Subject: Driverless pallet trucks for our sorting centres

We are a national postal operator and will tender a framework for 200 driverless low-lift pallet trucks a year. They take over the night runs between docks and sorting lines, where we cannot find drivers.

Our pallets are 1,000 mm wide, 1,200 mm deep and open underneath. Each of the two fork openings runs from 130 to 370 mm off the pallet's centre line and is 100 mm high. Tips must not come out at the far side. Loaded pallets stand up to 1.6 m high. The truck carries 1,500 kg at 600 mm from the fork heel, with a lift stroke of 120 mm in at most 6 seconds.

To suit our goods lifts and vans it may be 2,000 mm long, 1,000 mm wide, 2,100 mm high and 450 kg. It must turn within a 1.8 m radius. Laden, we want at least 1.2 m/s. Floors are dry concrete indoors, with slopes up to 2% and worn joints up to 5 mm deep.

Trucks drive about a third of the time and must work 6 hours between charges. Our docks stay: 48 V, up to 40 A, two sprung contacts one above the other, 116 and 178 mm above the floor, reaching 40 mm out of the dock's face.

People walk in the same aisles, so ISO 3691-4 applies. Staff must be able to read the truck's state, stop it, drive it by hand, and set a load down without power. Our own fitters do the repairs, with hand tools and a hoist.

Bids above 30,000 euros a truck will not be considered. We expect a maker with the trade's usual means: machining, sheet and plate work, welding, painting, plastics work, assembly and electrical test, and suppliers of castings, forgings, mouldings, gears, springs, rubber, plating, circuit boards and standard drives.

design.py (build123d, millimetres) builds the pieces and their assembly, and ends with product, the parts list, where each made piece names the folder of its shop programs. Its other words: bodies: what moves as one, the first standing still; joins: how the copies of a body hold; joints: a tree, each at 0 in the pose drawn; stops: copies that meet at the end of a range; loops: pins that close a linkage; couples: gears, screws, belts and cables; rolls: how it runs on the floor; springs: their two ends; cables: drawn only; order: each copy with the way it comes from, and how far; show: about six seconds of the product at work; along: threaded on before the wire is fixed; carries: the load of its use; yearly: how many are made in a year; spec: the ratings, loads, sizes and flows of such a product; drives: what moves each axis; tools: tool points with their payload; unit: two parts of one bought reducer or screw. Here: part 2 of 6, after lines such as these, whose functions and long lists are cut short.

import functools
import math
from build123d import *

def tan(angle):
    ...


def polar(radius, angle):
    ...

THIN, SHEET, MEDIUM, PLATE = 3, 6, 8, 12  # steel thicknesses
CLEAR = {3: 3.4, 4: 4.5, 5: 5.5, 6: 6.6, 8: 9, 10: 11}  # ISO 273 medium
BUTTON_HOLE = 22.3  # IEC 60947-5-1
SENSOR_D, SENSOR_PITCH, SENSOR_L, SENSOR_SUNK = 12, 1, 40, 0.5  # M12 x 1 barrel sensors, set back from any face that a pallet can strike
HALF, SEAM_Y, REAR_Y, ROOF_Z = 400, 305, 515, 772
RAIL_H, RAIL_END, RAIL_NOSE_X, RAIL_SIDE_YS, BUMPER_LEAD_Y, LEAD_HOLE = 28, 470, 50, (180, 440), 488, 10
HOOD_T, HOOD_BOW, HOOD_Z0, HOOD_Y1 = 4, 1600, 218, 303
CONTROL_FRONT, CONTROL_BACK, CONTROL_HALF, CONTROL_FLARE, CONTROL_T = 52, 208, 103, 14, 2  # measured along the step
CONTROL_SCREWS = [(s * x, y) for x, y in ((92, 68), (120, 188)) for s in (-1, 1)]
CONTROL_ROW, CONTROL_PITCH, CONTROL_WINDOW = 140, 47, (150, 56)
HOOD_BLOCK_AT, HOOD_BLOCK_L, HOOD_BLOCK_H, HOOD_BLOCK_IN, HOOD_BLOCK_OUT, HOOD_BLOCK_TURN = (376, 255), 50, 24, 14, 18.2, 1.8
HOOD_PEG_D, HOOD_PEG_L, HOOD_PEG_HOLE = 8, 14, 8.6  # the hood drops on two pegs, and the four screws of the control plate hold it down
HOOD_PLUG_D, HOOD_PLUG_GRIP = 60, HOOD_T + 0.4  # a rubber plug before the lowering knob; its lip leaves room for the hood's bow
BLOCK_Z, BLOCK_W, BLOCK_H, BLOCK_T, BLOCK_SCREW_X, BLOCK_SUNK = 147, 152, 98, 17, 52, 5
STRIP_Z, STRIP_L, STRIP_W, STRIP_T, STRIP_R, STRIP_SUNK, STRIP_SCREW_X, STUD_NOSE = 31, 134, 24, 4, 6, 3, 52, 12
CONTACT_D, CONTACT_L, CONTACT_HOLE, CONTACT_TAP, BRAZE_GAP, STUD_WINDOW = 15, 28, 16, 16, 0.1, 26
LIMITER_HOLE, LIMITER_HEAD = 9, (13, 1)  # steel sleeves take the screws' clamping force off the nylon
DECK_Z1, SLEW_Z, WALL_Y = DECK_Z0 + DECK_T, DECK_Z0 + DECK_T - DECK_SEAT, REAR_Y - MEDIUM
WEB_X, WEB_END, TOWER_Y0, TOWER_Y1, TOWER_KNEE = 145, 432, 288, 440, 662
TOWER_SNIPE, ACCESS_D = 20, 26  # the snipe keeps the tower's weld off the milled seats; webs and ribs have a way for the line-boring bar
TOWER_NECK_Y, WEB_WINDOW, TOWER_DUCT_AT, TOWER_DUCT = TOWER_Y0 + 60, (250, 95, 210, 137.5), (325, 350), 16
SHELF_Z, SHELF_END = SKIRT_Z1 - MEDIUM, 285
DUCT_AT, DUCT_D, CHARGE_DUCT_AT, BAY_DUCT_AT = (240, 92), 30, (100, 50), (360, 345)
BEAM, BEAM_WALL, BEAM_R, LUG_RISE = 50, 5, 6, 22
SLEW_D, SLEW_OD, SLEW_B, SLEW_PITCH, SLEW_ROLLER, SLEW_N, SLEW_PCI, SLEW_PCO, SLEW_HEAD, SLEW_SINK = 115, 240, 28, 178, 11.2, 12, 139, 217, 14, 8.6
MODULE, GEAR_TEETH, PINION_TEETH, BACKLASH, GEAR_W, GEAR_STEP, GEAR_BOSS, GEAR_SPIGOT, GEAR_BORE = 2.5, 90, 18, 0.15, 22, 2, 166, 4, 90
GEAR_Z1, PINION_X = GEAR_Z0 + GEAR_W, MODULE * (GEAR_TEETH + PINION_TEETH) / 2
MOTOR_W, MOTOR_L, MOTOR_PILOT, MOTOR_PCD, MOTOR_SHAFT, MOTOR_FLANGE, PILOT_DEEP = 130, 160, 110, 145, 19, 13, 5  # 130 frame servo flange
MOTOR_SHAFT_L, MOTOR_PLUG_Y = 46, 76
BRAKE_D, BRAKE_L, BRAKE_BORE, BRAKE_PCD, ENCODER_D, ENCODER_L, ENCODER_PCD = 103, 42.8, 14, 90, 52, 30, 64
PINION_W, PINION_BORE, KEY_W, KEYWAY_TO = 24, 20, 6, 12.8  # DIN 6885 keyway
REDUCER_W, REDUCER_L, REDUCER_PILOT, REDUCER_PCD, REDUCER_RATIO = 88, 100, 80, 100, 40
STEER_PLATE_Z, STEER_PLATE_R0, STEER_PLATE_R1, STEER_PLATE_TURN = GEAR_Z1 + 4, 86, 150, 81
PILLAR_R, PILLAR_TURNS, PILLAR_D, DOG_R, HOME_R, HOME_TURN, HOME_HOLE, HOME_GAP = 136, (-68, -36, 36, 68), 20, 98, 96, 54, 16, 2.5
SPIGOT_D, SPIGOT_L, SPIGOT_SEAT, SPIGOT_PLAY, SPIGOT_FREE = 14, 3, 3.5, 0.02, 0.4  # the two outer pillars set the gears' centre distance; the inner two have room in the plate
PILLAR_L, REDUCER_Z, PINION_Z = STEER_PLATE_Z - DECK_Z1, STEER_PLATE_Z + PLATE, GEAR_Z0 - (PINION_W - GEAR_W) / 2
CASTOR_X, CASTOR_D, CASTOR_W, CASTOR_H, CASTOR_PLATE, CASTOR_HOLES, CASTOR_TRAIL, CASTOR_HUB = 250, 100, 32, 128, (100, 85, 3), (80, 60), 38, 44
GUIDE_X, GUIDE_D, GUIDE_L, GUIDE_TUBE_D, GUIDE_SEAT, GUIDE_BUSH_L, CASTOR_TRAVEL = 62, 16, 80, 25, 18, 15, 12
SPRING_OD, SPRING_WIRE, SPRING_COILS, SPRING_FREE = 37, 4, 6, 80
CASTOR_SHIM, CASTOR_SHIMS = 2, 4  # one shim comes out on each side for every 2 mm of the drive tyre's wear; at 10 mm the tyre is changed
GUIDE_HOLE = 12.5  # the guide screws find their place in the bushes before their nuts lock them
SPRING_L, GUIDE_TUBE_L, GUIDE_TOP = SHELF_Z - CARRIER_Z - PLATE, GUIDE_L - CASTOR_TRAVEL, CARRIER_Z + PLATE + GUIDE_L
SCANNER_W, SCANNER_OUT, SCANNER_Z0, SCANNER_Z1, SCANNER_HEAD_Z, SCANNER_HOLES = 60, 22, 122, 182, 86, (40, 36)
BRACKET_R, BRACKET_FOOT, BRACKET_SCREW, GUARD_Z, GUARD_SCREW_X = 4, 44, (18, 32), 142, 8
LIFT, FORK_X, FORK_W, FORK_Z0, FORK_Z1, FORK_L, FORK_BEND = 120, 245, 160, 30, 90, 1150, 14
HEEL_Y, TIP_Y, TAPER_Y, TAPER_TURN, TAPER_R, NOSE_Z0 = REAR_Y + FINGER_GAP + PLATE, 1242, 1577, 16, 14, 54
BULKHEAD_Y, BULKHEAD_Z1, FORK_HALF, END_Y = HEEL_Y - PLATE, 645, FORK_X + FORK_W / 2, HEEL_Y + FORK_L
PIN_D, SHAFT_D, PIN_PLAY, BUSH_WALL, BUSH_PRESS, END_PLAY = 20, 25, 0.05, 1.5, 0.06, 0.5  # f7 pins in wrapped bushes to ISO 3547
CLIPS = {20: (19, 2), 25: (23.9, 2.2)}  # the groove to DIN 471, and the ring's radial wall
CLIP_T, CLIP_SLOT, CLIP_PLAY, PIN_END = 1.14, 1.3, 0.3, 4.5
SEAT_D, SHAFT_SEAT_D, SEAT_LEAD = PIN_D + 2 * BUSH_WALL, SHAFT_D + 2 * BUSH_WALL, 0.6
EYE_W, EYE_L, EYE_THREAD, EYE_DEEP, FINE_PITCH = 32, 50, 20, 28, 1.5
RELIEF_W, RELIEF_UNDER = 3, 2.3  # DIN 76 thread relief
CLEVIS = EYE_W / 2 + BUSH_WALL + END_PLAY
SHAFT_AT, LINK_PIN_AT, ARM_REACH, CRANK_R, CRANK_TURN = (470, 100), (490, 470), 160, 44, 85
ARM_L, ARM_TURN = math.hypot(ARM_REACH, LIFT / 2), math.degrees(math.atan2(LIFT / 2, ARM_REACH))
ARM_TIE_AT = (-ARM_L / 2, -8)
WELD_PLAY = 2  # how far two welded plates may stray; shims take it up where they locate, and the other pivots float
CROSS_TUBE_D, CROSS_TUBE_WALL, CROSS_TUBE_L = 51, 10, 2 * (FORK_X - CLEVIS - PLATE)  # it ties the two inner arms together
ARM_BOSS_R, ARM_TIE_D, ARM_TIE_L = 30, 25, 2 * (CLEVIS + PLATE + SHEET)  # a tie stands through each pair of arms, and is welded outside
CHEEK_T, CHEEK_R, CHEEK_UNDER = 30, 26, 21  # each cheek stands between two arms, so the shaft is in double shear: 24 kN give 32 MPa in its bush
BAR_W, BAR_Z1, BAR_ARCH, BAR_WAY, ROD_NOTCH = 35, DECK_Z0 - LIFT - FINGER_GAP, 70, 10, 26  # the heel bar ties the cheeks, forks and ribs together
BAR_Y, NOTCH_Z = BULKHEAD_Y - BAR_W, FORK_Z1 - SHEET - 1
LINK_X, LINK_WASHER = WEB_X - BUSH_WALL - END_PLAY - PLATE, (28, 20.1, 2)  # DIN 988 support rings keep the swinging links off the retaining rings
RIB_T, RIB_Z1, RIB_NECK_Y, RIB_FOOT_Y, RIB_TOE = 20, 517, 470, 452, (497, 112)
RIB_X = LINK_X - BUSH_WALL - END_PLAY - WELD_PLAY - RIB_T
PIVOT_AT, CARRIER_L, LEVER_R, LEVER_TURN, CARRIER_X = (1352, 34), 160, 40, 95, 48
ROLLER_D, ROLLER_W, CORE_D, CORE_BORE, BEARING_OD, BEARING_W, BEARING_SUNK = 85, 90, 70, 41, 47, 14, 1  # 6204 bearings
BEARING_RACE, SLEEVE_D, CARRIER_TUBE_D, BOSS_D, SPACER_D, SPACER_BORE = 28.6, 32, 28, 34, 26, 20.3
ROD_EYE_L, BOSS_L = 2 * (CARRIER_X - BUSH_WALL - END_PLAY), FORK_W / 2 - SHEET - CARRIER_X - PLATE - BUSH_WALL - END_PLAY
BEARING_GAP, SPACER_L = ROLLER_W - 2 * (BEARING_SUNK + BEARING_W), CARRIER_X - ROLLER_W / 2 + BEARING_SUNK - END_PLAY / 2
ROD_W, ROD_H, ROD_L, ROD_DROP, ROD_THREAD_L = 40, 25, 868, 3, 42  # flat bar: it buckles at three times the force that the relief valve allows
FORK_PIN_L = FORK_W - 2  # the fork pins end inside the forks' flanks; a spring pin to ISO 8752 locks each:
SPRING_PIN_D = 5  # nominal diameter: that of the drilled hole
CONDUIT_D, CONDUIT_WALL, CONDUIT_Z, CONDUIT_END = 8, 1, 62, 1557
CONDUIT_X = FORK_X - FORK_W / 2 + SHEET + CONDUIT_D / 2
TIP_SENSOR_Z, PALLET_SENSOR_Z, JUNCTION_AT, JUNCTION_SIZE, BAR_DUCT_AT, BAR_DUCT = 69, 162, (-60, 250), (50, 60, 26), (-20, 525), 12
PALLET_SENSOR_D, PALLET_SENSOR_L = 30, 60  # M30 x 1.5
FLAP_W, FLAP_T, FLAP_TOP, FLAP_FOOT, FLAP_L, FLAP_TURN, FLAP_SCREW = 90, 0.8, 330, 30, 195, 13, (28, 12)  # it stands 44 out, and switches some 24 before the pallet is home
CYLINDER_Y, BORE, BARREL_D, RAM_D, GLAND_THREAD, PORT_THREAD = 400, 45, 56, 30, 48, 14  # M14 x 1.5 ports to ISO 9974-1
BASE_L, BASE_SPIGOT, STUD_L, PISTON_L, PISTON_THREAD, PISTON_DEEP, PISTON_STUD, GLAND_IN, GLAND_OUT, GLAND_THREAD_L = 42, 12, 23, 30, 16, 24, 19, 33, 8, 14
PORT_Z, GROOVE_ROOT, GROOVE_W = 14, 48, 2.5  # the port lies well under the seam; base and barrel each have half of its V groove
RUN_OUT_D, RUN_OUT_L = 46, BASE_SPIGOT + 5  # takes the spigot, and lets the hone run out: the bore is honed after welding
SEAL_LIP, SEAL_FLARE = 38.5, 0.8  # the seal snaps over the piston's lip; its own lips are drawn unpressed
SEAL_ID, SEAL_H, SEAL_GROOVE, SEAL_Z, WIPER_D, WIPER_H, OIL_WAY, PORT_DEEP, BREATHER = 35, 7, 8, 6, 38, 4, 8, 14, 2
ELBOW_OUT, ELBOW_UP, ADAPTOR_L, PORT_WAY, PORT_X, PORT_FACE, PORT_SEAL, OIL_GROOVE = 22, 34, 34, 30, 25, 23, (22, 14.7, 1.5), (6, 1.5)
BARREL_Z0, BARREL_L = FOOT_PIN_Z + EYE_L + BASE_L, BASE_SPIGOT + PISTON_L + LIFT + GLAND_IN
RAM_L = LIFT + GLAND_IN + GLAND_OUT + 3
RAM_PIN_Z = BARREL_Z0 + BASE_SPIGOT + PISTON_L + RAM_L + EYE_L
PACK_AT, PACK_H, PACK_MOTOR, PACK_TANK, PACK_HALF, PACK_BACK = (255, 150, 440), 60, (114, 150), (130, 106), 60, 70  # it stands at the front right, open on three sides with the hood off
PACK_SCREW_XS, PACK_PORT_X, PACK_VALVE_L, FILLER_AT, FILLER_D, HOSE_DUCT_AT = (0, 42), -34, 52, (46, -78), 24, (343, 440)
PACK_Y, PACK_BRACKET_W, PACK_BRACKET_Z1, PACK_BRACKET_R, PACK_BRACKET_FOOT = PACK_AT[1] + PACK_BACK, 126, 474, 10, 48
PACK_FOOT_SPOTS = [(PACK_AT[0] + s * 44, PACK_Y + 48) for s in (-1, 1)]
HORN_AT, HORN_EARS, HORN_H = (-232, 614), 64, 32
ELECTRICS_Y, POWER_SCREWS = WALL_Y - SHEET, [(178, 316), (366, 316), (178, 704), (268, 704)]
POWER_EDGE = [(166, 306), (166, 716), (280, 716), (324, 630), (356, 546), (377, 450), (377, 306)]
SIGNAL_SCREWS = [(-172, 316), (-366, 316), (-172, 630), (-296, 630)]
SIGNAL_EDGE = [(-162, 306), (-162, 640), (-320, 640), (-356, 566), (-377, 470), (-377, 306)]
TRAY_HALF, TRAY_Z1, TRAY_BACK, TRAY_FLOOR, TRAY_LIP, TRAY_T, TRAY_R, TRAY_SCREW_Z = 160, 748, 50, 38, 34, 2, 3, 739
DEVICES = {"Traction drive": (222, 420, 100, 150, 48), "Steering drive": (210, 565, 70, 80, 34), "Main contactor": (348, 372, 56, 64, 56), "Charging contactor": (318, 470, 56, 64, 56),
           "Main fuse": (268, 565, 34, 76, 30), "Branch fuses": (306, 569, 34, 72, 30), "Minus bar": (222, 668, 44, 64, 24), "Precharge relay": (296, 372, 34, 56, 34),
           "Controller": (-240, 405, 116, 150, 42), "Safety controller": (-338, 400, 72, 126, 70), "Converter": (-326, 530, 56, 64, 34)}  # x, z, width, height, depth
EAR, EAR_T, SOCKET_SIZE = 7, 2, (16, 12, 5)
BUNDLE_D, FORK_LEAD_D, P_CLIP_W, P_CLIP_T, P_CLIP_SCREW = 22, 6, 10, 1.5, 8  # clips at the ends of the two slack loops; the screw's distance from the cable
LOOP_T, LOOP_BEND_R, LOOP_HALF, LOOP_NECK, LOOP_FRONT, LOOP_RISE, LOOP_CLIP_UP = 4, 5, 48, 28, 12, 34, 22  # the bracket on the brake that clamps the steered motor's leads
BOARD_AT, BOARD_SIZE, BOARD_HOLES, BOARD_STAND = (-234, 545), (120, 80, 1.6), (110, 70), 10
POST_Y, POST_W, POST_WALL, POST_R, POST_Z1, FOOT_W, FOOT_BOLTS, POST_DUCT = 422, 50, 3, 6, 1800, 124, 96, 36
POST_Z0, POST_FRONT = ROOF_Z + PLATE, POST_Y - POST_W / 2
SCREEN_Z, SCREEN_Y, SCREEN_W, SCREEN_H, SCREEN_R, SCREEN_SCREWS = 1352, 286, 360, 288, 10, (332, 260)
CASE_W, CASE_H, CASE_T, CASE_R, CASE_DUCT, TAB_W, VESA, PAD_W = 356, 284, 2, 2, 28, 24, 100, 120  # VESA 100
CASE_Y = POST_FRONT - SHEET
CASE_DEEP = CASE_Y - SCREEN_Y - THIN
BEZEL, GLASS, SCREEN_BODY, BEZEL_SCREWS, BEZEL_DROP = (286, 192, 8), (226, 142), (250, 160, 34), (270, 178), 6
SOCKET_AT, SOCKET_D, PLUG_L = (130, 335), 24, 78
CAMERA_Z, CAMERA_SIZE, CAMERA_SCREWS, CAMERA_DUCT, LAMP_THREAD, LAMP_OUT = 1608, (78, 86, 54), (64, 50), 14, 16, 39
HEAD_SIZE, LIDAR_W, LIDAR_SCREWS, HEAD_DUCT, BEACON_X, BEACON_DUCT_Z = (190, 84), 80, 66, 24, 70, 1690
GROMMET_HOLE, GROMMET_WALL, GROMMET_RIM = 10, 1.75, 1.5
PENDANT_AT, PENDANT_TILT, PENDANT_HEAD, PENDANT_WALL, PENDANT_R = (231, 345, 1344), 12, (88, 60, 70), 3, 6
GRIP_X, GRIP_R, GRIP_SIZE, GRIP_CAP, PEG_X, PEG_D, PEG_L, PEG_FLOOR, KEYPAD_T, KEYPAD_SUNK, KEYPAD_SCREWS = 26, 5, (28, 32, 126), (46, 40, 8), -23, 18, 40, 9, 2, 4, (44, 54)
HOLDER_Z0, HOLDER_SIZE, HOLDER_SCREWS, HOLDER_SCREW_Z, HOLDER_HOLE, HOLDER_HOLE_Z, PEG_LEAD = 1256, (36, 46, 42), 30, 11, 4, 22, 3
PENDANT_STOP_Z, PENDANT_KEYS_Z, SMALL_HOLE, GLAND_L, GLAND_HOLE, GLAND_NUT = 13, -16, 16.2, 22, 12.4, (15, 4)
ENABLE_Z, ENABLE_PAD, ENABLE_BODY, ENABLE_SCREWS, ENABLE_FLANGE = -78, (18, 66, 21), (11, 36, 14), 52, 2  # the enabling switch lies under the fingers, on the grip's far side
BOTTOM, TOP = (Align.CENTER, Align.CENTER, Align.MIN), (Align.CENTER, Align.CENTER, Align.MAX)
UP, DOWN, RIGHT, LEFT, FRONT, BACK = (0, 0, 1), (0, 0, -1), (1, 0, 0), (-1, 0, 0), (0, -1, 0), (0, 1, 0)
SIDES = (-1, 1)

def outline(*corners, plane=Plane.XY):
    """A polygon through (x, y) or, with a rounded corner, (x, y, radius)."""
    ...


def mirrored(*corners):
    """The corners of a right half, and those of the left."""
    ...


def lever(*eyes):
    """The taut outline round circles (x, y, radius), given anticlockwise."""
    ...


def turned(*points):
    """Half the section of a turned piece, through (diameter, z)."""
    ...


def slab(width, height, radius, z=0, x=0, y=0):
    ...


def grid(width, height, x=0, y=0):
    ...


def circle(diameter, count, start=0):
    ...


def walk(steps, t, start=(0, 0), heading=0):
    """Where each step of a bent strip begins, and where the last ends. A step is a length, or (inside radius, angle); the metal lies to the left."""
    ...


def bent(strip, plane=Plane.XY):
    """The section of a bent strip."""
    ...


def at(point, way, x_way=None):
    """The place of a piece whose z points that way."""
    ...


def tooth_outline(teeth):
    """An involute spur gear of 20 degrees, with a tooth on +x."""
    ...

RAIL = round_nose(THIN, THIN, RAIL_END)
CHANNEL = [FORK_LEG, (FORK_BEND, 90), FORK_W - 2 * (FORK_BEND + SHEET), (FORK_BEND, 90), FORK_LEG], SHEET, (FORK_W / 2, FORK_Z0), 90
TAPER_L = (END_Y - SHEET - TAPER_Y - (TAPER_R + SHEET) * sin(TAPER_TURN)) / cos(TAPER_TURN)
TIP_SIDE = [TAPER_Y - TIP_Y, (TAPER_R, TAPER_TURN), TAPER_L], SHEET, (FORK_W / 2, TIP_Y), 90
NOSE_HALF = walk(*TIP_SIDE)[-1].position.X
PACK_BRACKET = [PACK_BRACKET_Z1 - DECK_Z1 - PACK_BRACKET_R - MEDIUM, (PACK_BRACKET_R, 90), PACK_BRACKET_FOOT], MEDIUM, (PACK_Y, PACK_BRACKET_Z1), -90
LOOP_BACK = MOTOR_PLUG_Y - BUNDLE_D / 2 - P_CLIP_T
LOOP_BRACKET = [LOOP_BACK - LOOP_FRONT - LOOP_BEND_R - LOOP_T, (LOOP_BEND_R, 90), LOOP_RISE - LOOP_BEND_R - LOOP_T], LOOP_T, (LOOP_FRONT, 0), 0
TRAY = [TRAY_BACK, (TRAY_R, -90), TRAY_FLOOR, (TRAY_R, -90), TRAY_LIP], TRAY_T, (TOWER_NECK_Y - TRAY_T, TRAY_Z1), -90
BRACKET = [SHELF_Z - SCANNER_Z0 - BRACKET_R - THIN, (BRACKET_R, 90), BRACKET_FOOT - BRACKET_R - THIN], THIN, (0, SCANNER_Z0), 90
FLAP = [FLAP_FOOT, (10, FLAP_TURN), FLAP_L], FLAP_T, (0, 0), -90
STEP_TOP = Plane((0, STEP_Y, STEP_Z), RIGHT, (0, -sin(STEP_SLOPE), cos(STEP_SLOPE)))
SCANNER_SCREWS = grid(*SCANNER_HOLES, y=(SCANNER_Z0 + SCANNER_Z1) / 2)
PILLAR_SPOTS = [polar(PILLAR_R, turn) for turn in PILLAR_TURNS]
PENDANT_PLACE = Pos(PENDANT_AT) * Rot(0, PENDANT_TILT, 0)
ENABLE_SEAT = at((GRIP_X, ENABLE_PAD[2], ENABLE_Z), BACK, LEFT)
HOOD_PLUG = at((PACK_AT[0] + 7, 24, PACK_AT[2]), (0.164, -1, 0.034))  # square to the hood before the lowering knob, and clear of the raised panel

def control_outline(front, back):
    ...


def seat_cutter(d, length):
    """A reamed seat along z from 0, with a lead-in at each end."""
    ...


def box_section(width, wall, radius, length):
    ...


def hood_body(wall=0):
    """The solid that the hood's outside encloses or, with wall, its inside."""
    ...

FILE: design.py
def make_hood():
    with BuildPart() as hood:
        add(hood_body())
        add(hood_body(HOOD_T), mode=Mode.SUBTRACT)
        with Locations((0, HOOD_Y1, HOOD_Z0)):
            Box(3 * HALF, 2 * HOOD_Y1, ROOF_Z, align=(Align.CENTER, Align.MAX, Align.MIN), mode=Mode.INTERSECT)
        with BuildSketch(STEP_TOP):
            with Locations((0, CONTROL_ROW - CONTROL_WINDOW[1] / 2)):  # open to the rear: the hood slides out from under the wired switches
                RectangleRounded(CONTROL_WINDOW[0], CONTROL_BACK, 8, align=(Align.CENTER, Align.MIN))
            with Locations(*CONTROL_SCREWS):
                Circle(CLEAR[6] / 2)
        extrude(amount=2 * HOOD_T, both=True, mode=Mode.SUBTRACT)
        with Locations(HOOD_PLUG):  # the way to the knob that lowers a stranded load
            Cylinder(HOOD_PLUG_D / 2, 6 * HOOD_T, mode=Mode.SUBTRACT)
    return hood.part


@functools.cache
def make_hood_block():
    with BuildPart() as block:
        extrude(outline(*[(HOOD_BLOCK_OUT + s * tan(HOOD_BLOCK_TURN) * HOOD_BLOCK_L / 2, s * HOOD_BLOCK_L / 2, 2) for s in SIDES],
                        (-HOOD_BLOCK_IN, HOOD_BLOCK_L / 4, 6), (-HOOD_BLOCK_IN, -HOOD_BLOCK_L / 4, 6)), HOOD_BLOCK_H)
        Hole(HOOD_PEG_HOLE / 2)
        chamfer(block.edges().filter_by(GeomType.CIRCLE).filter_by(lambda edge: edge.is_closed), 2)
    return block.part


def make_control_plate():
    with BuildPart() as plate:
        extrude(outline(*control_outline(CONTROL_FRONT, CONTROL_BACK)), CONTROL_T)
        with Locations((0, CONTROL_ROW)), GridLocations(CONTROL_PITCH, 0, 3, 1):
            Hole(BUTTON_HOLE / 2)
        with Locations(*CONTROL_SCREWS):
            Hole(CLEAR[5] / 2)
    return plate.part


def make_bumper_rail():
    with BuildPart() as rail:
        extrude(bent(RAIL, Plane.XY.offset(-RAIL_H / 2)), RAIL_H, UP)
        for s in SIDES:
            with Locations(at((s * RAIL_NOSE_X, 0, 0), FRONT), *[at((s * HALF, y, 0), (s, 0, 0)) for y in RAIL_SIDE_YS]):
                Hole(CLEAR[6] / 2, 2 * THIN)
    return rail.part


def make_charging_block():
    with BuildPart() as block:
        extrude(slab(BLOCK_W, BLOCK_H, 4), BLOCK_T)
        chamfer(block.edges().group_by(Axis.Z)[-1], 2)
        for s in SIDES:
            extrude(slab(STRIP_L + 0.4, STRIP_W + 0.4, STRIP_R + 0.2, BLOCK_T, y=s * STRIP_Z), -STRIP_SUNK, mode=Mode.SUBTRACT)
            with Locations((0, s * STRIP_Z)):
                Hole(CONTACT_HOLE / 2)
                with GridLocations(2 * STRIP_SCREW_X, 0, 2, 1):
                    Hole(4 / 2)
            with Locations((s * BLOCK_SCREW_X, 0, BLOCK_T)):
                CounterBoreHole(LIMITER_HOLE / 2, 14 / 2, BLOCK_SUNK)
    return block.part


@functools.cache
def make_contact_strip():
    with BuildPart() as strip:
        extrude(slab(STRIP_L, STRIP_W, STRIP_R), STRIP_T)
        with Locations((0, 0, STRIP_T)):
            Hole(STUD_NOSE / 2)
            with GridLocations(2 * STRIP_SCREW_X, 0, 2, 1):
                CounterSinkHole(CLEAR[4] / 2, 2.24 * 4 / 2, counter_sink_angle=90)
    return strip.part


@functools.cache
def make_contact_stud():
    """Its nose is silver brazed into the strip, and the lug is screwed to its back: no plastic lies in the joint."""
    nose = STUD_NOSE - BRAZE_GAP
    with BuildPart() as stud:
        revolve(turned((0, STRIP_T), (nose - 1, STRIP_T), (nose, STRIP_T - 0.5), (nose, 0), (CONTACT_D, 0), (CONTACT_D, -CONTACT_L), (6, -CONTACT_L), (6, CONTACT_TAP - CONTACT_L), (0, CONTACT_TAP - CONTACT_L)), Axis.Z)
    return stud.part


@functools.cache
def make_scanner_bracket():
    with BuildPart() as bracket:
        extrude(bent(BRACKET, Plane((0, 0, 0), FRONT, LEFT)), SCANNER_W / 2, both=True)
        with Locations(*[at((x, 0, z), BACK) for x, z in SCANNER_SCREWS]):
            Hole(CLEAR[4] / 2, 2 * THIN)
        with Locations(*[(s * BRACKET_SCREW[0], BRACKET_SCREW[1], SHELF_Z) for s in SIDES]):
            Hole(CLEAR[6] / 2, 2 * THIN)
    return bracket.part


@functools.cache
def make_scanner_guard():
    with BuildPart() as guard:
        extrude(outline((22, -8, 4), (22, 8, 4), (-14, 8, 3), (-14, 0, 2), (-28, -2, 3), (-28, -18, 4), (-22, -32, 2), (-16, -18, 4), (-16, -10, 2)), THIN)
        with GridLocations(2 * GUARD_SCREW_X, 0, 2, 1):
            Hole(CLEAR[3] / 2)
    return guard.part


# Steering and castors


def make_ring_gear():
    with BuildPart() as gear:
        extrude(tooth_outline(GEAR_TEETH), GEAR_W, UP)
        revolve(turned((0, 0), (GEAR_BOSS, 0), (GEAR_BOSS, -GEAR_STEP), (SLEW_D - 0.04, -GEAR_STEP), (SLEW_D - 0.04, 1 - GEAR_STEP - GEAR_SPIGOT), (SLEW_D - 2, -GEAR_STEP - GEAR_SPIGOT), (0, -GEAR_STEP - GEAR_SPIGOT)), Axis.Z)
        Hole(GEAR_BORE / 2)
        revolve(turned((0, GEAR_W), (MOTOR_PILOT + 1.6, GEAR_W), (MOTOR_PILOT, GEAR_W - 0.8), (MOTOR_PILOT, GEAR_W - PILOT_DEEP), (0, GEAR_W - PILOT_DEEP)), Axis.Z, mode=Mode.SUBTRACT)
        with Locations((0, 0, GEAR_W)):
            with Locations(*circle(SLEW_PCI, SLEW_N)):
                CounterBoreHole(CLEAR[8] / 2, SLEW_HEAD / 2, 9)
            with Locations(*circle(MOTOR_PCD, 4, 45)):
                Hole(8 / 2)
            with Locations((-DOG_R, 0)):
                Hole(10 / 2)
            with Locations(polar(HOME_R, HOME_TURN)):  # the home sensor sees this hole
                Hole(HOME_HOLE / 2)
    return gear.part


def make_pinion():
    with BuildPart() as pinion:
        extrude(tooth_outline(PINION_TEETH), PINION_W, UP)
        add(seat_cutter(PINION_BORE, PINION_W), mode=Mode.SUBTRACT)
        Box(KEYWAY_TO, KEY_W, PINION_W, align=(Align.MIN, Align.CENTER, Align.MIN), mode=Mode.SUBTRACT)
    return pinion.part


def pillar_seat(turn):
    return SPIGOT_D + SPIGOT_FREE * (abs(turn) < max(PILLAR_TURNS))


def make_steering_plate():
    with BuildPart() as plate:
        with BuildSketch():
            Circle(STEER_PLATE_R1)
            add(outline((0, 0), polar(HALF, -STEER_PLATE_TURN), (HALF, 0), polar(HALF, STEER_PLATE_TURN)), mode=Mode.INTERSECT)
            add(slab(REDUCER_W + 12, REDUCER_W + 12, 12, x=PINION_X))
            Circle(STEER_PLATE_R0, mode=Mode.SUBTRACT)
        extrude(amount=PLATE)
        with Locations((PINION_X, 0)):
            Hole(REDUCER_PILOT / 2)
            with Locations(*circle(REDUCER_PCD, 4, 45)):
                Hole(6 / 2)
        for spot, turn in zip(PILLAR_SPOTS, PILLAR_TURNS):
            with Locations(spot):
                Hole(CLEAR[8] / 2)
                Cylinder(pillar_seat(turn) / 2, SPIGOT_SEAT, align=BOTTOM, mode=Mode.SUBTRACT)
        with Locations(polar(HOME_R, HOME_TURN)):
            Hole(SENSOR_D / 2)
    return plate.part


def sleeve(outside, bore, length):
    with BuildPart() as tube:
        Cylinder(outside / 2, length, align=BOTTOM)
        Hole(bore / 2)
    return tube.part


@functools.cache
def make_pillar():
    d = SPIGOT_D - SPIGOT_PLAY
    end = [(CLEAR[8], -SPIGOT_L), (d - 1, -SPIGOT_L), (d, 0.5 - SPIGOT_L), (d, 0), (PILLAR_D, 0)]
    with BuildPart() as pillar:
        revolve(turned(*end, *[(d, PILLAR_L - z) for d, z in end[::-1]]), Axis.Z)
    return pillar.part


@functools.cache
def make_castor_carrier():
    with BuildPart() as carrier:
        extrude(outline(*mirrored((CASTOR_PLATE[1] / 2, -CASTOR_PLATE[0] / 2 - 4, 10), (GUIDE_X + 20, -14, 14), (GUIDE_X + 20, 14, 14), (CASTOR_PLATE[1] / 2, CASTOR_PLATE[0] / 2 + 4, 10))), PLATE)
        with GridLocations(*CASTOR_HOLES[::-1], 2, 2):
            Hole(8 / 2)
        with GridLocations(2 * GUIDE_X, 0, 2, 1):
            Hole(GUIDE_HOLE / 2)
    return carrier.part


@functools.cache
def make_castor_shim():
    with BuildPart() as shim:
        extrude(slab(*CASTOR_PLATE[:2], 8), CASTOR_SHIM)
        with GridLocations(*CASTOR_HOLES, 2, 2):
            Hole(CLEAR[8] / 2)
    return shim.part


@functools.cache
def make_guide_tube():
    with BuildPart() as tube:
        Cylinder(GUIDE_TUBE_D / 2, GUIDE_TUBE_L, align=BOTTOM)
        add(seat_cutter(GUIDE_SEAT, GUIDE_TUBE_L), mode=Mode.SUBTRACT)
    return tube.part


@functools.cache
def make_castor_spring():
    return sleeve(SPRING_OD, SPRING_OD - 2 * SPRING_WIRE, SPRING_L)


# Fork frame

ROD_WAY = [(FORK_X - ROD_NOTCH, FORK_Z0), *[(FORK_X + s * ROD_NOTCH, NOTCH_Z, 6) for s in SIDES], (FORK_X + ROD_NOTCH, FORK_Z0)]

def make_bulkhead():
    with BuildPart() as bulkhead:
        extrude(outline(*mirrored(*ROD_WAY, (FORK_HALF, FORK_Z0), (FORK_HALF, 480, 200), (FORK_HALF - 70, BULKHEAD_Z1, 60))), PLATE)
        with Locations(*[(s * CONDUIT_X, CONDUIT_Z) for s in SIDES]):
            Hole(CLEAR[6] / 2)
        with Locations((0, PALLET_SENSOR_Z)):
            Hole(PALLET_SENSOR_D / 2)
        with Locations(*[(s * FLAP_SCREW[0], FLAP_TOP - FLAP_SCREW[1]) for s in SIDES], *[(JUNCTION_AT[0], JUNCTION_AT[1] + s * (JUNCTION_SIZE[1] / 2 + EAR)) for s in SIDES]):
            Hole(4 / 2)
    return bulkhead.part


@functools.cache
def make_rib():
    """Its foot sits on the heel bar, and hooks down over the bar's front, behind the cross tube."""
    front, back = (CYLINDER_Y + s * (BEAM / 2 + MEDIUM) for s in SIDES)
    top = RAM_PIN_Z + LUG_RISE + BEAM + MEDIUM
    with BuildPart() as rib:
        extrude(outline((BULKHEAD_Y, BAR_Z1), (BULKHEAD_Y, RIB_Z1), (RIB_NECK_Y, RIB_Z1, 20), (back, top, 8), (front, top, 8), (front, RAM_PIN_Z - MEDIUM, 20), (RIB_FOOT_Y, 320, 60),
                        (RIB_FOOT_Y + 10, 160, 40), RIB_TOE, (BAR_Y, RIB_TOE[1]), (BAR_Y, BAR_Z1)), RIB_T)
        with Locations(LINK_PIN_AT):
            Hole(PIN_D / 2)
        with Locations((CYLINDER_Y, RAM_PIN_Z)):
            Hole(ACCESS_D / 2)
    return rib.part


def make_heel_bar():
    """Full depth from each fork to its rib, where it carries the fork's moment in torsion."""
    with BuildPart() as bar:
        extrude(outline(*mirrored((BAR_ARCH - 25, NOTCH_Z, 20), (BAR_ARCH, FORK_Z0), *ROD_WAY, (FORK_HALF, FORK_Z0), (FORK_HALF, BAR_Z1))), BAR_W)
        with Locations(*[(s * CONDUIT_X, CONDUIT_Z) for s in SIDES]):  # ways for the tip sensors' leads, their edges broken
            add(seat_cutter(BAR_WAY, BAR_W), mode=Mode.SUBTRACT)
        with Locations(at((BAR_DUCT_AT[0], NOTCH_Z, BULKHEAD_Y - BAR_DUCT_AT[1]), BACK)):
            add(seat_cutter(BAR_DUCT, BAR_Z1 - NOTCH_Z), mode=Mode.SUBTRACT)
    return bar.part


@functools.cache
def make_cheek():
    """It stands on the heel bar's front, right over the push rod."""
    y, z = SHAFT_AT
    with BuildPart() as cheek:
        extrude(outline((BAR_Y, NOTCH_Z), (BAR_Y, BAR_Z1), (y - CHEEK_R, z + CHEEK_R, CHEEK_R - 1), (y - CHEEK_R, z - CHEEK_UNDER, CHEEK_UNDER + 1), (y + CHEEK_R / 2, z - CHEEK_UNDER, 20)), CHEEK_T)
        with Locations(SHAFT_AT):
            add(seat_cutter(SHAFT_SEAT_D, CHEEK_T), mode=Mode.SUBTRACT)
    return cheek.part


@functools.cache
def make_fork_channel():
    with BuildPart() as channel:
        extrude(bent(CHANNEL, Plane.XZ), TIP_Y - HEEL_Y, BACK)
    return channel.part


TIP_PROFILE = [(TIP_Y, FORK_Z0), (PIVOT_AT[0] - 45, FORK_Z0, 20), (PIVOT_AT[0] - 12, PIVOT_AT[1] - 18, 14), (PIVOT_AT[0] + 12, PIVOT_AT[1] - 18, 14), (PIVOT_AT[0] + 45, FORK_Z0, 20), (TAPER_Y + 30, FORK_Z0)]


@functools.cache
def make_right_tip_side():
    taper = walk(*TIP_SIDE)[2]
    with BuildPart() as side:
        extrude(bent(TIP_SIDE), FORK_Z1 - SHEET, UP)
        extrude(outline((TIP_Y, 0), *TIP_PROFILE, (END_Y, FORK_Z0), (END_Y, 0), plane=Plane.YZ), FORK_W, mode=Mode.SUBTRACT)
        slope = Plane(taper.position, taper.x_axis.direction, -taper.y_axis.direction)
        extrude(outline((30, FORK_Z0), (TAPER_L, FORK_Z0), (TAPER_L, NOSE_Z0), plane=slope), 2 * SHEET, both=True, mode=Mode.SUBTRACT)
        with Locations(at((FORK_W / 2, *PIVOT_AT), RIGHT)):
            Hole(PIN_D / 2, 2 * SHEET)
    return side.part


@functools.cache
def make_left_tip_side():
    with BuildPart() as side:
        add(mirror(make_right_tip_side(), Plane.YZ, mode=Mode.PRIVATE))
    return side.part


@functools.cache
def make_tip_top():
    window = 2 * (CARRIER_X + PLATE + SHEET)
    with BuildPart() as top:
        extrude(outline(*mirrored((FORK_W / 2, TIP_Y), (FORK_W / 2, TAPER_Y + 3, 20), (NOSE_HALF - SHEET * tan(TAPER_TURN), END_Y, 6))), SHEET)
        extrude(slab(window, 96, 8, y=PIVOT_AT[0] + 16), SHEET, mode=Mode.SUBTRACT)  # over the rod's pin
        extrude(slab(ROLLER_W + 12, 76, 8, y=PIVOT_AT[0] + CARRIER_L), SHEET, mode=Mode.SUBTRACT)  # over the roller
    return top.part


@functools.cache
def make_tip_nose():
    with BuildPart() as nose:
        extrude(outline(*mirrored((NOSE_HALF - 4, NOSE_Z0), (NOSE_HALF - 4, FORK_Z1 - SHEET))), SHEET)
        with Locations((0, TIP_SENSOR_Z)):
            Hole(SENSOR_D / 2)
    return nose.part


@functools.cache
def make_pivot_boss():
    with BuildPart() as boss:
        add(sleeve(BOSS_D, PIN_D, BOSS_L))
        with Locations(at((0, 0, BOSS_L / 2), BACK)):
            Hole(SPRING_PIN_D / 2)
    return boss.part


@functools.cache
def make_conduit():
    return sleeve(CONDUIT_D, CONDUIT_D - 2 * CONDUIT_WALL, CONDUIT_END - HEEL_Y)


def make_pallet_flap():
    with BuildPart() as flap:
        extrude(bent(FLAP, Plane.YZ), FLAP_W / 2, both=True)
        with Locations(*[at((s * FLAP_SCREW[0], 0, -FLAP_SCREW[1]), BACK) for s in SIDES]):
            Hole(CLEAR[4] / 2, 2 * FLAP_T)
    return flap.part


# Linkage


def seated_sleeve(outside, bore, seat, deep, length):
    """A tube with a bush seat in each end."""
    with BuildPart() as tube:
        revolve(turned((outside, 0), (outside, length), (seat + 2 * SEAT_LEAD, length), (seat, length - SEAT_LEAD), (seat, length - deep), (bore, length - deep),
                       (bore, deep), (seat, deep), (seat, SEAT_LEAD), (seat + 2 * SEAT_LEAD, 0)), Axis.Z)
    return tube.part


def make_cross_tube():
    return sleeve(CROSS_TUBE_D, CROSS_TUBE_D - 2 * CROSS_TUBE_WALL, CROSS_TUBE_L)


@functools.cache
def make_arm_tie():
    with BuildPart() as tie:
        Cylinder(ARM_TIE_D / 2, ARM_TIE_L, align=BOTTOM)
    return tie.part


@functools.cache
def make_lift_arm():
    crank = polar(CRANK_R, 180 + CRANK_TURN)
    with BuildPart() as arm:
        extrude(lever((0, 0, ARM_BOSS_R), (-ARM_L, 0, 20), (*crank, 19)), PLATE)
        Hole(SHAFT_D / 2)
        with Locations(ARM_TIE_AT):
            Hole(ARM_TIE_D / 2 + 0.15)
        with Locations((-ARM_L, 0), crank):
            Hole(PIN_D / 2)
    return arm.part


@functools.cache
def make_upper_link():
    with BuildPart() as link:
        extrude(lever((0, 0, 20), (ARM_L, 0, 20)), PLATE)
        with Locations((0, 0), (ARM_L, 0)):
            add(seat_cutter(SEAT_D, PLATE), mode=Mode.SUBTRACT)
    return link.part


@functools.cache
def make_rod_eye():
    with BuildPart() as eye:
        with BuildSketch():
            Circle(EYE_W / 2)
            Rectangle(EYE_L, EYE_W, align=(Align.MIN, Align.CENTER))
        extrude(amount=EYE_W / 2, both=True)
        with Locations((0, 0, -EYE_W / 2)):
            add(seat_cutter(SEAT_D, EYE_W), mode=Mode.SUBTRACT)
        with Locations(at((EYE_L, 0, 0), RIGHT)):
            Cylinder(EYE_THREAD / 2, EYE_DEEP, align=TOP, mode=Mode.SUBTRACT)
    return eye.part


ROD_SWING = math.ceil(math.hypot(ROD_W, ROD_H))
ROD_END = [(EYE_THREAD - 3, 0), (EYE_THREAD, 1.5), (EYE_THREAD, ROD_THREAD_L), (ROD_SWING, ROD_THREAD_L + (ROD_SWING - EYE_THREAD) / 2)]


@functools.cache
def make_push_rod():
    with BuildPart() as rod:
        Box(ROD_W, ROD_H, ROD_L - 10, align=BOTTOM)
        revolve(turned((0, 0), *ROD_END, (ROD_SWING, ROD_L), (0, ROD_L)), Axis.Z, mode=Mode.INTERSECT)
        with Locations(at((0, ROD_DROP, ROD_L), RIGHT)):  # saddle for the sleeve
            Hole(SLEEVE_D / 2)
    return rod.part


@functools.cache
def make_rod_sleeve():
    with BuildPart() as tube:
        Cylinder(SLEEVE_D / 2, ROD_EYE_L, align=BOTTOM)
        add(seat_cutter(SEAT_D, ROD_EYE_L), mode=Mode.SUBTRACT)
    return tube.part


@functools.cache
def make_carrier_tube():
    return sleeve(CARRIER_TUBE_D, SEAT_D, 2 * CARRIER_X)


@functools.cache
def make_carrier_plate():
    rod_pin = polar(LEVER_R, LEVER_TURN)
    with BuildPart() as plate:
        extrude(lever((0, 0, 18), (CARRIER_L, 0, 20), (*rod_pin, 16)), PLATE)
        add(seat_cutter(SEAT_D, PLATE), mode=Mode.SUBTRACT)
        with Locations((CARRIER_L, 0), rod_pin):
            Hole(PIN_D / 2)
    return plate.part


@functools.cache
def make_bearing_sleeve():
    return sleeve(SPACER_D, SPACER_BORE, BEARING_GAP)


@functools.cache
def make_roller_spacer():
    return sleeve(SPACER_D, SPACER_BORE, SPACER_L)


PIN_SPANS = {"Clevis pin": 2 * (CLEVIS + PLATE), "Link pin": WEB_X + PLATE - LINK_X + LINK_WASHER[2], "Rib pin": LINK_X + PLATE - RIB_X + WELD_PLAY + LINK_WASHER[2], "Carrier pin": 2 * (CARRIER_X + PLATE),
             "Cross shaft": 2 * (FORK_X + CLEVIS + PLATE + WELD_PLAY)}
BOSS_X = FORK_W / 2 - SHEET - BOSS_L / 2


def pin(span, size=PIN_D):
    """A ground pin about its middle, with a circlip groove just outside each end of its span."""
    d, groove, clip, end = size - PIN_PLAY, CLIPS[size][0], span / 2 + CLIP_PLAY, span / 2 + PIN_END
    half = [(d, clip), (groove, clip), (groove, clip + CLIP_SLOT), (d, clip + CLIP_SLOT), (d, end - 1), (d - 2, end), (0, end)]
    with BuildPart() as shaft:
        revolve(turned(*half, *[(d, -z) for d, z in half[::-1]]), Axis.Z)
    return shaft.part


@functools.cache
def make_clevis_pin():
    return pin(PIN_SPANS["Clevis pin"])


@functools.cache
def make_link_pin():
    return pin(PIN_SPANS["Link pin"])


@functools.cache
def make_rib_pin():
    return pin(PIN_SPANS["Rib pin"])


@functools.cache
def make_carrier_pin():
    return pin(PIN_SPANS["Carrier pin"])


@functools.cache
def make_fork_pin():
    with BuildPart() as shaft:
        Cylinder((PIN_D - PIN_PLAY) / 2, FORK_PIN_L)
        chamfer(shaft.edges().filter_by(GeomType.CIRCLE), 1)
        with Locations(at((0, 0, BOSS_X), RIGHT)):
            Hole(SPRING_PIN_D / 2)
    return shaft.part


def make_cross_shaft():
    return pin(PIN_SPANS["Cross shaft"], SHAFT_D)

# Lift cylinder


def stud_profile(d, tip, shoulder):
    """A threaded end, from the middle of its tip to its relief at the shoulder."""
    way = math.copysign(1, shoulder - tip)
    return [(0, tip), (d - 2 * FINE_PITCH, tip), (d, tip + way * FINE_PITCH), (d, shoulder - way * RELIEF_W), (d - RELIEF_UNDER, shoulder - way * RELIEF_W), (d - RELIEF_UNDER, shoulder)]


def make_cylinder_base():
    way, spigot, top = (PORT_THREAD - FINE_PITCH) / 2, RUN_OUT_D - 0.1, BASE_L + BASE_SPIGOT
    with BuildPart() as base:
        revolve(turned(*stud_profile(EYE_THREAD, -STUD_L, 0), (BARREL_D, 0), (BARREL_D, BASE_L - GROOVE_W), (GROOVE_ROOT, BASE_L), (spigot, BASE_L),
                       (spigot, top - 1), (spigot - 2, top), (0, top)), Axis.Z)
        with Locations((0, 0, top)):
            Cylinder(OIL_WAY / 2, top - PORT_Z, align=TOP, mode=Mode.SUBTRACT)
            Box(BARREL_D, *OIL_GROOVE, align=TOP, mode=Mode.SUBTRACT)  # lets the oil under the whole piston when that rests here
        with Locations(at((PORT_X, 0, PORT_Z), RIGHT)):
            Cylinder(PORT_FACE / 2, BARREL_D / 2, align=BOTTOM, mode=Mode.SUBTRACT)  # spot face for the seal
            Cylinder(PORT_THREAD / 2, PORT_DEEP, align=TOP, mode=Mode.SUBTRACT)
            Cylinder(way, PORT_WAY, align=TOP, mode=Mode.SUBTRACT)
        with Locations(at((PORT_X - PORT_WAY, 0, PORT_Z), LEFT)):  # the drill's point
            Cone(way, 0, way / tan(59), align=BOTTOM, mode=Mode.SUBTRACT)
    return base.part


def make_barrel():
    mouth = BARREL_L - GLAND_THREAD_L - 6
    with BuildPart() as barrel:
        revolve(turned((BORE, RUN_OUT_L + 1), (RUN_OUT_D, RUN_OUT_L), (RUN_OUT_D, 0), (GROOVE_ROOT, 0), (BARREL_D, GROOVE_W), (BARREL_D, BARREL_L),
                       (GLAND_THREAD, BARREL_L), (GLAND_THREAD, mouth), (GLAND_THREAD - FINE_PITCH, mouth), (BORE, mouth - 3)), Axis.Z)
    return barrel.part


def make_gland():
    bore, guide = RAM_D, BORE - 0.1
    with BuildPart() as gland:
        revolve(turned((bore, -GLAND_IN), (guide - 2, -GLAND_IN), (guide, 1 - GLAND_IN), (guide, -GLAND_THREAD_L - FINE_PITCH),
                       *stud_profile(GLAND_THREAD, -GLAND_THREAD_L - FINE_PITCH, 0)[2:], (BARREL_D, 0), (BARREL_D, GLAND_OUT),
                       (WIPER_D, GLAND_OUT), (WIPER_D, GLAND_OUT - WIPER_H), (bore, GLAND_OUT - WIPER_H)), Axis.Z)
        with Locations((0, 0, GLAND_OUT)), PolarLocations((BARREL_D + WIPER_D) / 4, 2, 90):  # for a pin spanner
            Cylinder(2, 4, align=TOP, mode=Mode.SUBTRACT)
        with Locations(at((BARREL_D / 2, 0, BREATHER), RIGHT)):  # the rod's side breathes along the ram and out here
            Cylinder(BREATHER / 2, BARREL_D / 2, align=TOP, mode=Mode.SUBTRACT)
    return gland.part


def make_piston():
    d = BORE - 0.1
    with BuildPart() as piston:
        revolve(turned((0, 0), (SEAL_ID - 1, 0), (SEAL_LIP, SEAL_Z - 2), (SEAL_LIP, SEAL_Z), (SEAL_ID, SEAL_Z), (SEAL_ID, SEAL_Z + SEAL_GROOVE), (d, SEAL_Z + SEAL_GROOVE), (d, PISTON_L - 1), (d - 2, PISTON_L),
                       (PISTON_THREAD, PISTON_L), (PISTON_THREAD, PISTON_L - PISTON_DEEP), (0, PISTON_L - PISTON_DEEP)), Axis.Z)
    return piston.part


def make_ram():
    d = RAM_D - 0.06
    with BuildPart() as ram:
        revolve(turned(*stud_profile(PISTON_THREAD, -PISTON_STUD, 0), (d, 0), (d, RAM_L - 2), (d - 1.5, RAM_L), *stud_profile(EYE_THREAD, RAM_L + STUD_L, RAM_L)[::-1]), Axis.Z)
    return ram.part


# Electrical plates and board


def device_screws(name):
    x, z, _, height, _ = DEVICES[name]
    return [(x, z + s * (height / 2 + EAR)) for s in SIDES]


def mount_holes(side):
    """The tapped holes of an electrical plate, by thread."""
    return {4: [spot for name in DEVICES if DEVICES[name][0] * side > 0 for spot in device_screws(name)] + HORN_SCREWS * (side < 0), 3: grid(*BOARD_HOLES, *BOARD_AT) * (side < 0)}


HORN_SCREWS = [(HORN_AT[0] + s * HORN_EARS / 2, HORN_AT[1]) for s in SIDES]


def electrical_plate(side, edge, screws):
    with BuildPart() as plate:
        extrude(outline(*[(*corner, 4) for corner in edge]), SHEET, UP)
        for d, spots in {**mount_holes(side), CLEAR[6]: screws}.items():
            for spot in spots:
                with Locations(spot):
                    Hole(d / 2)
    return plate.part


def make_power_plate():
    return electrical_plate(1, POWER_EDGE, POWER_SCREWS)


def make_signal_plate():
    return electrical_plate(-1, SIGNAL_EDGE, SIGNAL_SCREWS)


def make_cable_tray():
    """Takes all leads from side to side under the roof, clear of the steered motor and of the rising ribs."""
    with BuildPart() as tray:
        extrude(bent(TRAY, Plane.YZ), TRAY_HALF, both=True)
        with Locations(*[at((s * (WEB_X + PLATE / 2), TOWER_NECK_Y, TRAY_SCREW_Z), FRONT) for s in SIDES]):
            Hole(CLEAR[5] / 2, 2 * TRAY_T)
        with Locations((0, TOWER_NECK_Y - TRAY_T - TRAY_R - TRAY_FLOOR / 2, TRAY_Z1 - TRAY_BACK - TRAY_R)), GridLocations(TRAY_HALF - 30, TRAY_FLOOR / 2, 3, 2):  # for cable ties
            Hole(CLEAR[5] / 2, 2 * TRAY_T)
    return tray.part


def make_pack_bracket():
    """The pack is screwed to it on the bench; the two lift out together."""
    with BuildPart() as bracket:
        extrude(bent(PACK_BRACKET, Plane.YZ.offset(PACK_AT[0])), PACK_BRACKET_W / 2, both=True)
        for x, d in (*[(x, CLEAR[8]) for x in PACK_SCREW_XS], (PACK_PORT_X, DUCT_D)):
            with Locations(at((PACK_AT[0] + x, PACK_Y, PACK_AT[2]), FRONT)):
                Hole(d / 2, 2 * MEDIUM)
        with Locations(*[(*spot, DECK_Z1) for spot in PACK_FOOT_SPOTS]):
            Hole(CLEAR[8] / 2, 2 * MEDIUM)
    return bracket.part


def make_loop_bracket():
    """It lies on the brake, under two of its screws, and turns with the motor."""
    with BuildPart() as bracket:
        extrude(bent(LOOP_BRACKET, Plane.YZ), LOOP_HALF, both=True)
        plan = mirrored((LOOP_HALF, LOOP_FRONT), (LOOP_HALF, 32, 8), (LOOP_NECK, 48, 4), (LOOP_NECK, MOTOR_PLUG_Y))  # it leaves the way to the motor's screws free
        extrude(outline(*plan), LOOP_RISE, UP, mode=Mode.INTERSECT)
        Hole(ENCODER_PCD / 2 + 5, 2 * LOOP_T)  # room for the encoder
        with Locations(*circle(BRAKE_PCD, 3, 30)[:2]):
            Hole(CLEAR[5] / 2, 2 * LOOP_T)
        with Locations(at((-BUNDLE_D / 2 - P_CLIP_SCREW, LOOP_BACK, LOOP_CLIP_UP), BACK)):
            Hole(5 / 2, 2 * LOOP_T)
    return bracket.part


def make_io_board():
    with BuildPart() as board:
        extrude(slab(*BOARD_SIZE[:2], 3), BOARD_SIZE[2])
        with GridLocations(*BOARD_HOLES, 2, 2):
            Hole(3.2 / 2)
    return board.part


# Post, screen and pendant

POST_HOLES = [(FRONT, SCREEN_Z, CASE_DUCT), (FRONT, CAMERA_Z, CAMERA_DUCT), (RIGHT, BEACON_DUCT_Z, GROMMET_HOLE), (LEFT, BEACON_DUCT_Z, GROMMET_HOLE)]


def make_post():
    with BuildPart() as post:
        add(box_section(POST_W, POST_WALL, POST_R, POST_Z1 - POST_Z0))
        for way, z, d in POST_HOLES:
            with Locations(at(Vector(way) * POST_W / 2 + (0, 0, z - POST_Z0), way)):
                Hole(d / 2, 2 * POST_WALL)
    return post.part


def make_post_foot():
    with BuildPart() as foot:
        extrude(slab(FOOT_W, FOOT_W, 10), PLATE)
        Hole(POST_DUCT / 2)
        with GridLocations(FOOT_BOLTS, FOOT_BOLTS, 2, 2):
            Hole(CLEAR[10] / 2)
    return foot.part


def make_post_head():
    with BuildPart() as head:
        extrude(slab(*HEAD_SIZE, 16), MEDIUM)
        Hole(HEAD_DUCT / 2)
        with GridLocations(LIDAR_SCREWS, LIDAR_SCREWS, 2, 2):
            Hole(CLEAR[5] / 2)
        with GridLocations(2 * BEACON_X, 0, 2, 1):
            Hole(8 / 2)
    return head.part


def make_screen_pad():
    with BuildPart() as pad:
        extrude(slab(PAD_W, PAD_W, 8), SHEET)
        Hole(CASE_DUCT / 2)
        with GridLocations(VESA, VESA, 2, 2):
            Hole(4 / 2)
    return pad.part


def make_camera_pad():
    with BuildPart() as pad:
        extrude(slab(CAMERA_SIZE[0], CAMERA_SCREWS[1] + 16, 6), SHEET)
        Hole(CAMERA_DUCT / 2)
        with GridLocations(*CAMERA_SCREWS, 2, 2):
            Hole(CLEAR[4] / 2)
    return pad.part


CASE_BEND, CASE_RELIEF, CASE_LAP = CASE_R + CASE_T, 2, CASE_R - 0.2
CASE_SOCKET = (SOCKET_AT[0], CASE_Y - SOCKET_AT[1])
CASE_HOLDER = [(HOLDER_Z0 + HOLDER_SCREW_Z - SCREEN_Z, CASE_Y - PENDANT_AT[1] + s * HOLDER_SCREWS / 2) for s in SIDES]


def make_screen_case():
    """A tray with its back on z = 0; the four corners are welded shut."""
    with BuildPart() as case:
        Box(CASE_W - 2 * CASE_BEND, CASE_H - 2 * CASE_BEND, CASE_T, align=BOTTOM)
        for turn, reach, width in ((0, CASE_W, CASE_H), (90, CASE_H, CASE_W), (180, CASE_W, CASE_H), (270, CASE_H, CASE_W)):
            out, root = Vector(polar(1, turn)), width / 2 - CASE_BEND
            extrude(bent(([(CASE_R, 90), CASE_RELIEF], CASE_T, (reach / 2 - CASE_BEND, 0), 0), Plane((0, 0, 0), out, out.cross(Vector(UP)))), root, both=True)
            with Locations(Location(out * (reach - CASE_T) / 2 + (0, 0, CASE_BEND + CASE_RELIEF), turn)):
                Box(CASE_T, 2 * (root + CASE_LAP), CASE_DEEP - CASE_BEND - CASE_RELIEF, align=BOTTOM)
        Hole(CASE_DUCT / 2)
        with GridLocations(VESA, VESA, 2, 2):
            Hole(CLEAR[4] / 2)
        with Locations(at((CASE_SOCKET[0], -CASE_H / 2, CASE_SOCKET[1]), FRONT)):
            Hole(SOCKET_D / 2 + 0.15, 2 * CASE_T)
        with Locations(*[at((CASE_W / 2, y, z), RIGHT) for y, z in CASE_HOLDER]):
            Hole(CLEAR[4] / 2, 2 * CASE_T)
    return case.part


@functools.cache
def make_corner_tab():
    corner = (CASE_W - SCREEN_SCREWS[0]) / 2 - CASE_T
    with BuildPart() as tab:
        extrude(outline((corner, corner), (corner - TAB_W, corner), (corner - TAB_W, corner - TAB_W, 10), (corner, corner - TAB_W)), SHEET)
        Hole(5 / 2)
    return tab.part


def make_screen_front():
    with BuildPart() as front:
        extrude(slab(SCREEN_W, SCREEN_H, SCREEN_R), THIN)
        extrude(slab(SCREEN_BODY[0] + 2, SCREEN_BODY[1] + 2, 2, y=-BEZEL_DROP), THIN, mode=Mode.SUBTRACT)
        with GridLocations(*SCREEN_SCREWS, 2, 2):
            Hole(CLEAR[5] / 2)
        with Locations(*grid(*BEZEL_SCREWS, y=-BEZEL_DROP)):
            Hole(CLEAR[4] / 2)
    return front.part


def make_pendant_shell():
    length, depth, height = PENDANT_HEAD
    wall, foot = PENDANT_WALL, -height / 2 - GRIP_SIZE[2]
    with BuildPart() as shell:
        with BuildSketch(Plane.YZ):
            RectangleRounded(depth, height, PENDANT_R)
        extrude(amount=length / 2, both=True)
        fillet(shell.edges().group_by(Axis.X)[0], wall)
        extrude(slab(*GRIP_SIZE[:2], GRIP_R, foot, GRIP_X), GRIP_SIZE[2] + 1)
        extrude(slab(*GRIP_CAP[:2], 12, foot, GRIP_X - 3), -GRIP_CAP[2])
        fillet(shell.edges().group_by(Axis.Z)[0], 2)
        extrude(ENABLE_SEAT * slab(*ENABLE_PAD[:2], 6), -ENABLE_PAD[2])  # a flat seat for the enabling switch
        with Locations((PEG_X, 0, -height / 2 - PEG_L)):
            add(spun((0, 0), (PEG_D - 2 * PEG_LEAD, 0), (PEG_D, PEG_LEAD), (PEG_D, PEG_L), (0, PEG_L)))
        with BuildSketch(Plane.YZ.offset(wall - length / 2)):
            RectangleRounded(depth - 2 * wall, height - 2 * wall, PENDANT_R - wall)
        extrude(amount=length, mode=Mode.SUBTRACT)
        with Locations((-length / 2 + wall, 0, -height / 2 + wall)):  # a thick floor over the peg
            Box(length / 2, depth - 2 * wall, PEG_FLOOR - wall, align=(Align.MIN, Align.CENTER, Align.MIN))
        extrude(slab(GRIP_SIZE[0] - 2 * wall, GRIP_SIZE[1] - 2 * wall, GRIP_R - wall, foot, GRIP_X), GRIP_SIZE[2] + wall, mode=Mode.SUBTRACT)
        with BuildSketch(Plane.YZ.offset(length / 2 - KEYPAD_SUNK)):  # corner posts for the face's screws
            with GridLocations(*KEYPAD_SCREWS, 2, 2):
                RectangleRounded(11, 11, 3)
                Circle(2.3 / 2, mode=Mode.SUBTRACT)
        extrude(amount=-12)
        extrude(ENABLE_SEAT * slab(ENABLE_BODY[0] + 0.6, ENABLE_BODY[1] + 0.6, 1), -ENABLE_BODY[2], mode=Mode.SUBTRACT)
        with Locations(ENABLE_SEAT), GridLocations(0, ENABLE_SCREWS, 1, 2):
            Cylinder(2.3 / 2, ENABLE_BODY[2], align=TOP, mode=Mode.SUBTRACT)
        with Locations((GRIP_X, 0, foot)):
            Hole(GLAND_HOLE / 2, 2 * GRIP_CAP[2])
        with BuildSketch(Plane.XY.offset(foot)), Locations((GRIP_X, 0)):  # holds the gland's nut
            RegularPolygon(GLAND_NUT[0] / 2 + 0.25, 6, major_radius=False)
        extrude(amount=wall - GRIP_CAP[2], mode=Mode.SUBTRACT)
    return shell.part


def make_pendant_face():
    with BuildPart() as face:
        extrude(slab(PENDANT_HEAD[1] - 2 * PENDANT_WALL - 0.8, PENDANT_HEAD[2] - 2 * PENDANT_WALL - 0.8, PENDANT_R - PENDANT_WALL), KEYPAD_T)
        with GridLocations(*KEYPAD_SCREWS, 2, 2):
            Hole(CLEAR[3] / 2)
        with Locations((0, PENDANT_STOP_Z)):
            Hole(SMALL_HOLE / 2)
        with Locations((0, PENDANT_KEYS_Z)):  # for the keypad's tail
            Hole(4)
    return face.part


HOLDER_PLACE = Pos(CASE_W / 2, PENDANT_AT[1], HOLDER_Z0)
PEG_PLACE = HOLDER_PLACE.inverse() * PENDANT_PLACE * Pos(PEG_X, 0, -PENDANT_HEAD[2] / 2 - PEG_L)


def make_pendant_holder():
    with BuildPart() as holder:
        Box(*HOLDER_SIZE, align=(Align.MIN, Align.CENTER, Align.MIN))
        fillet(holder.edges().filter_by(Axis.Z).group_by(Axis.X)[-1], 12)
        with Locations(PEG_PLACE):
            Cylinder(PEG_D / 2 + 0.3, PEG_L, align=BOTTOM, mode=Mode.SUBTRACT)
        chamfer(holder.faces().sort_by(Axis.Z)[-1].inner_wires()[0].edges(), PEG_LEAD)
        with Locations(at((HOLDER_SIZE[0] / 2, -HOLDER_SIZE[1] / 2, HOLDER_HOLE_Z), FRONT), at((HOLDER_SIZE[0], 0, HOLDER_HOLE_Z), RIGHT)):
            Hole(HOLDER_HOLE / 2, HOLDER_SIZE[1] / 2)
        with Locations(*[at((0, s * HOLDER_SCREWS / 2, HOLDER_SCREW_Z), LEFT) for s in SIDES]):
            Cylinder(5 / 2, 11, align=TOP, mode=Mode.SUBTRACT)  # for M4 heat-set inserts
    return holder.part
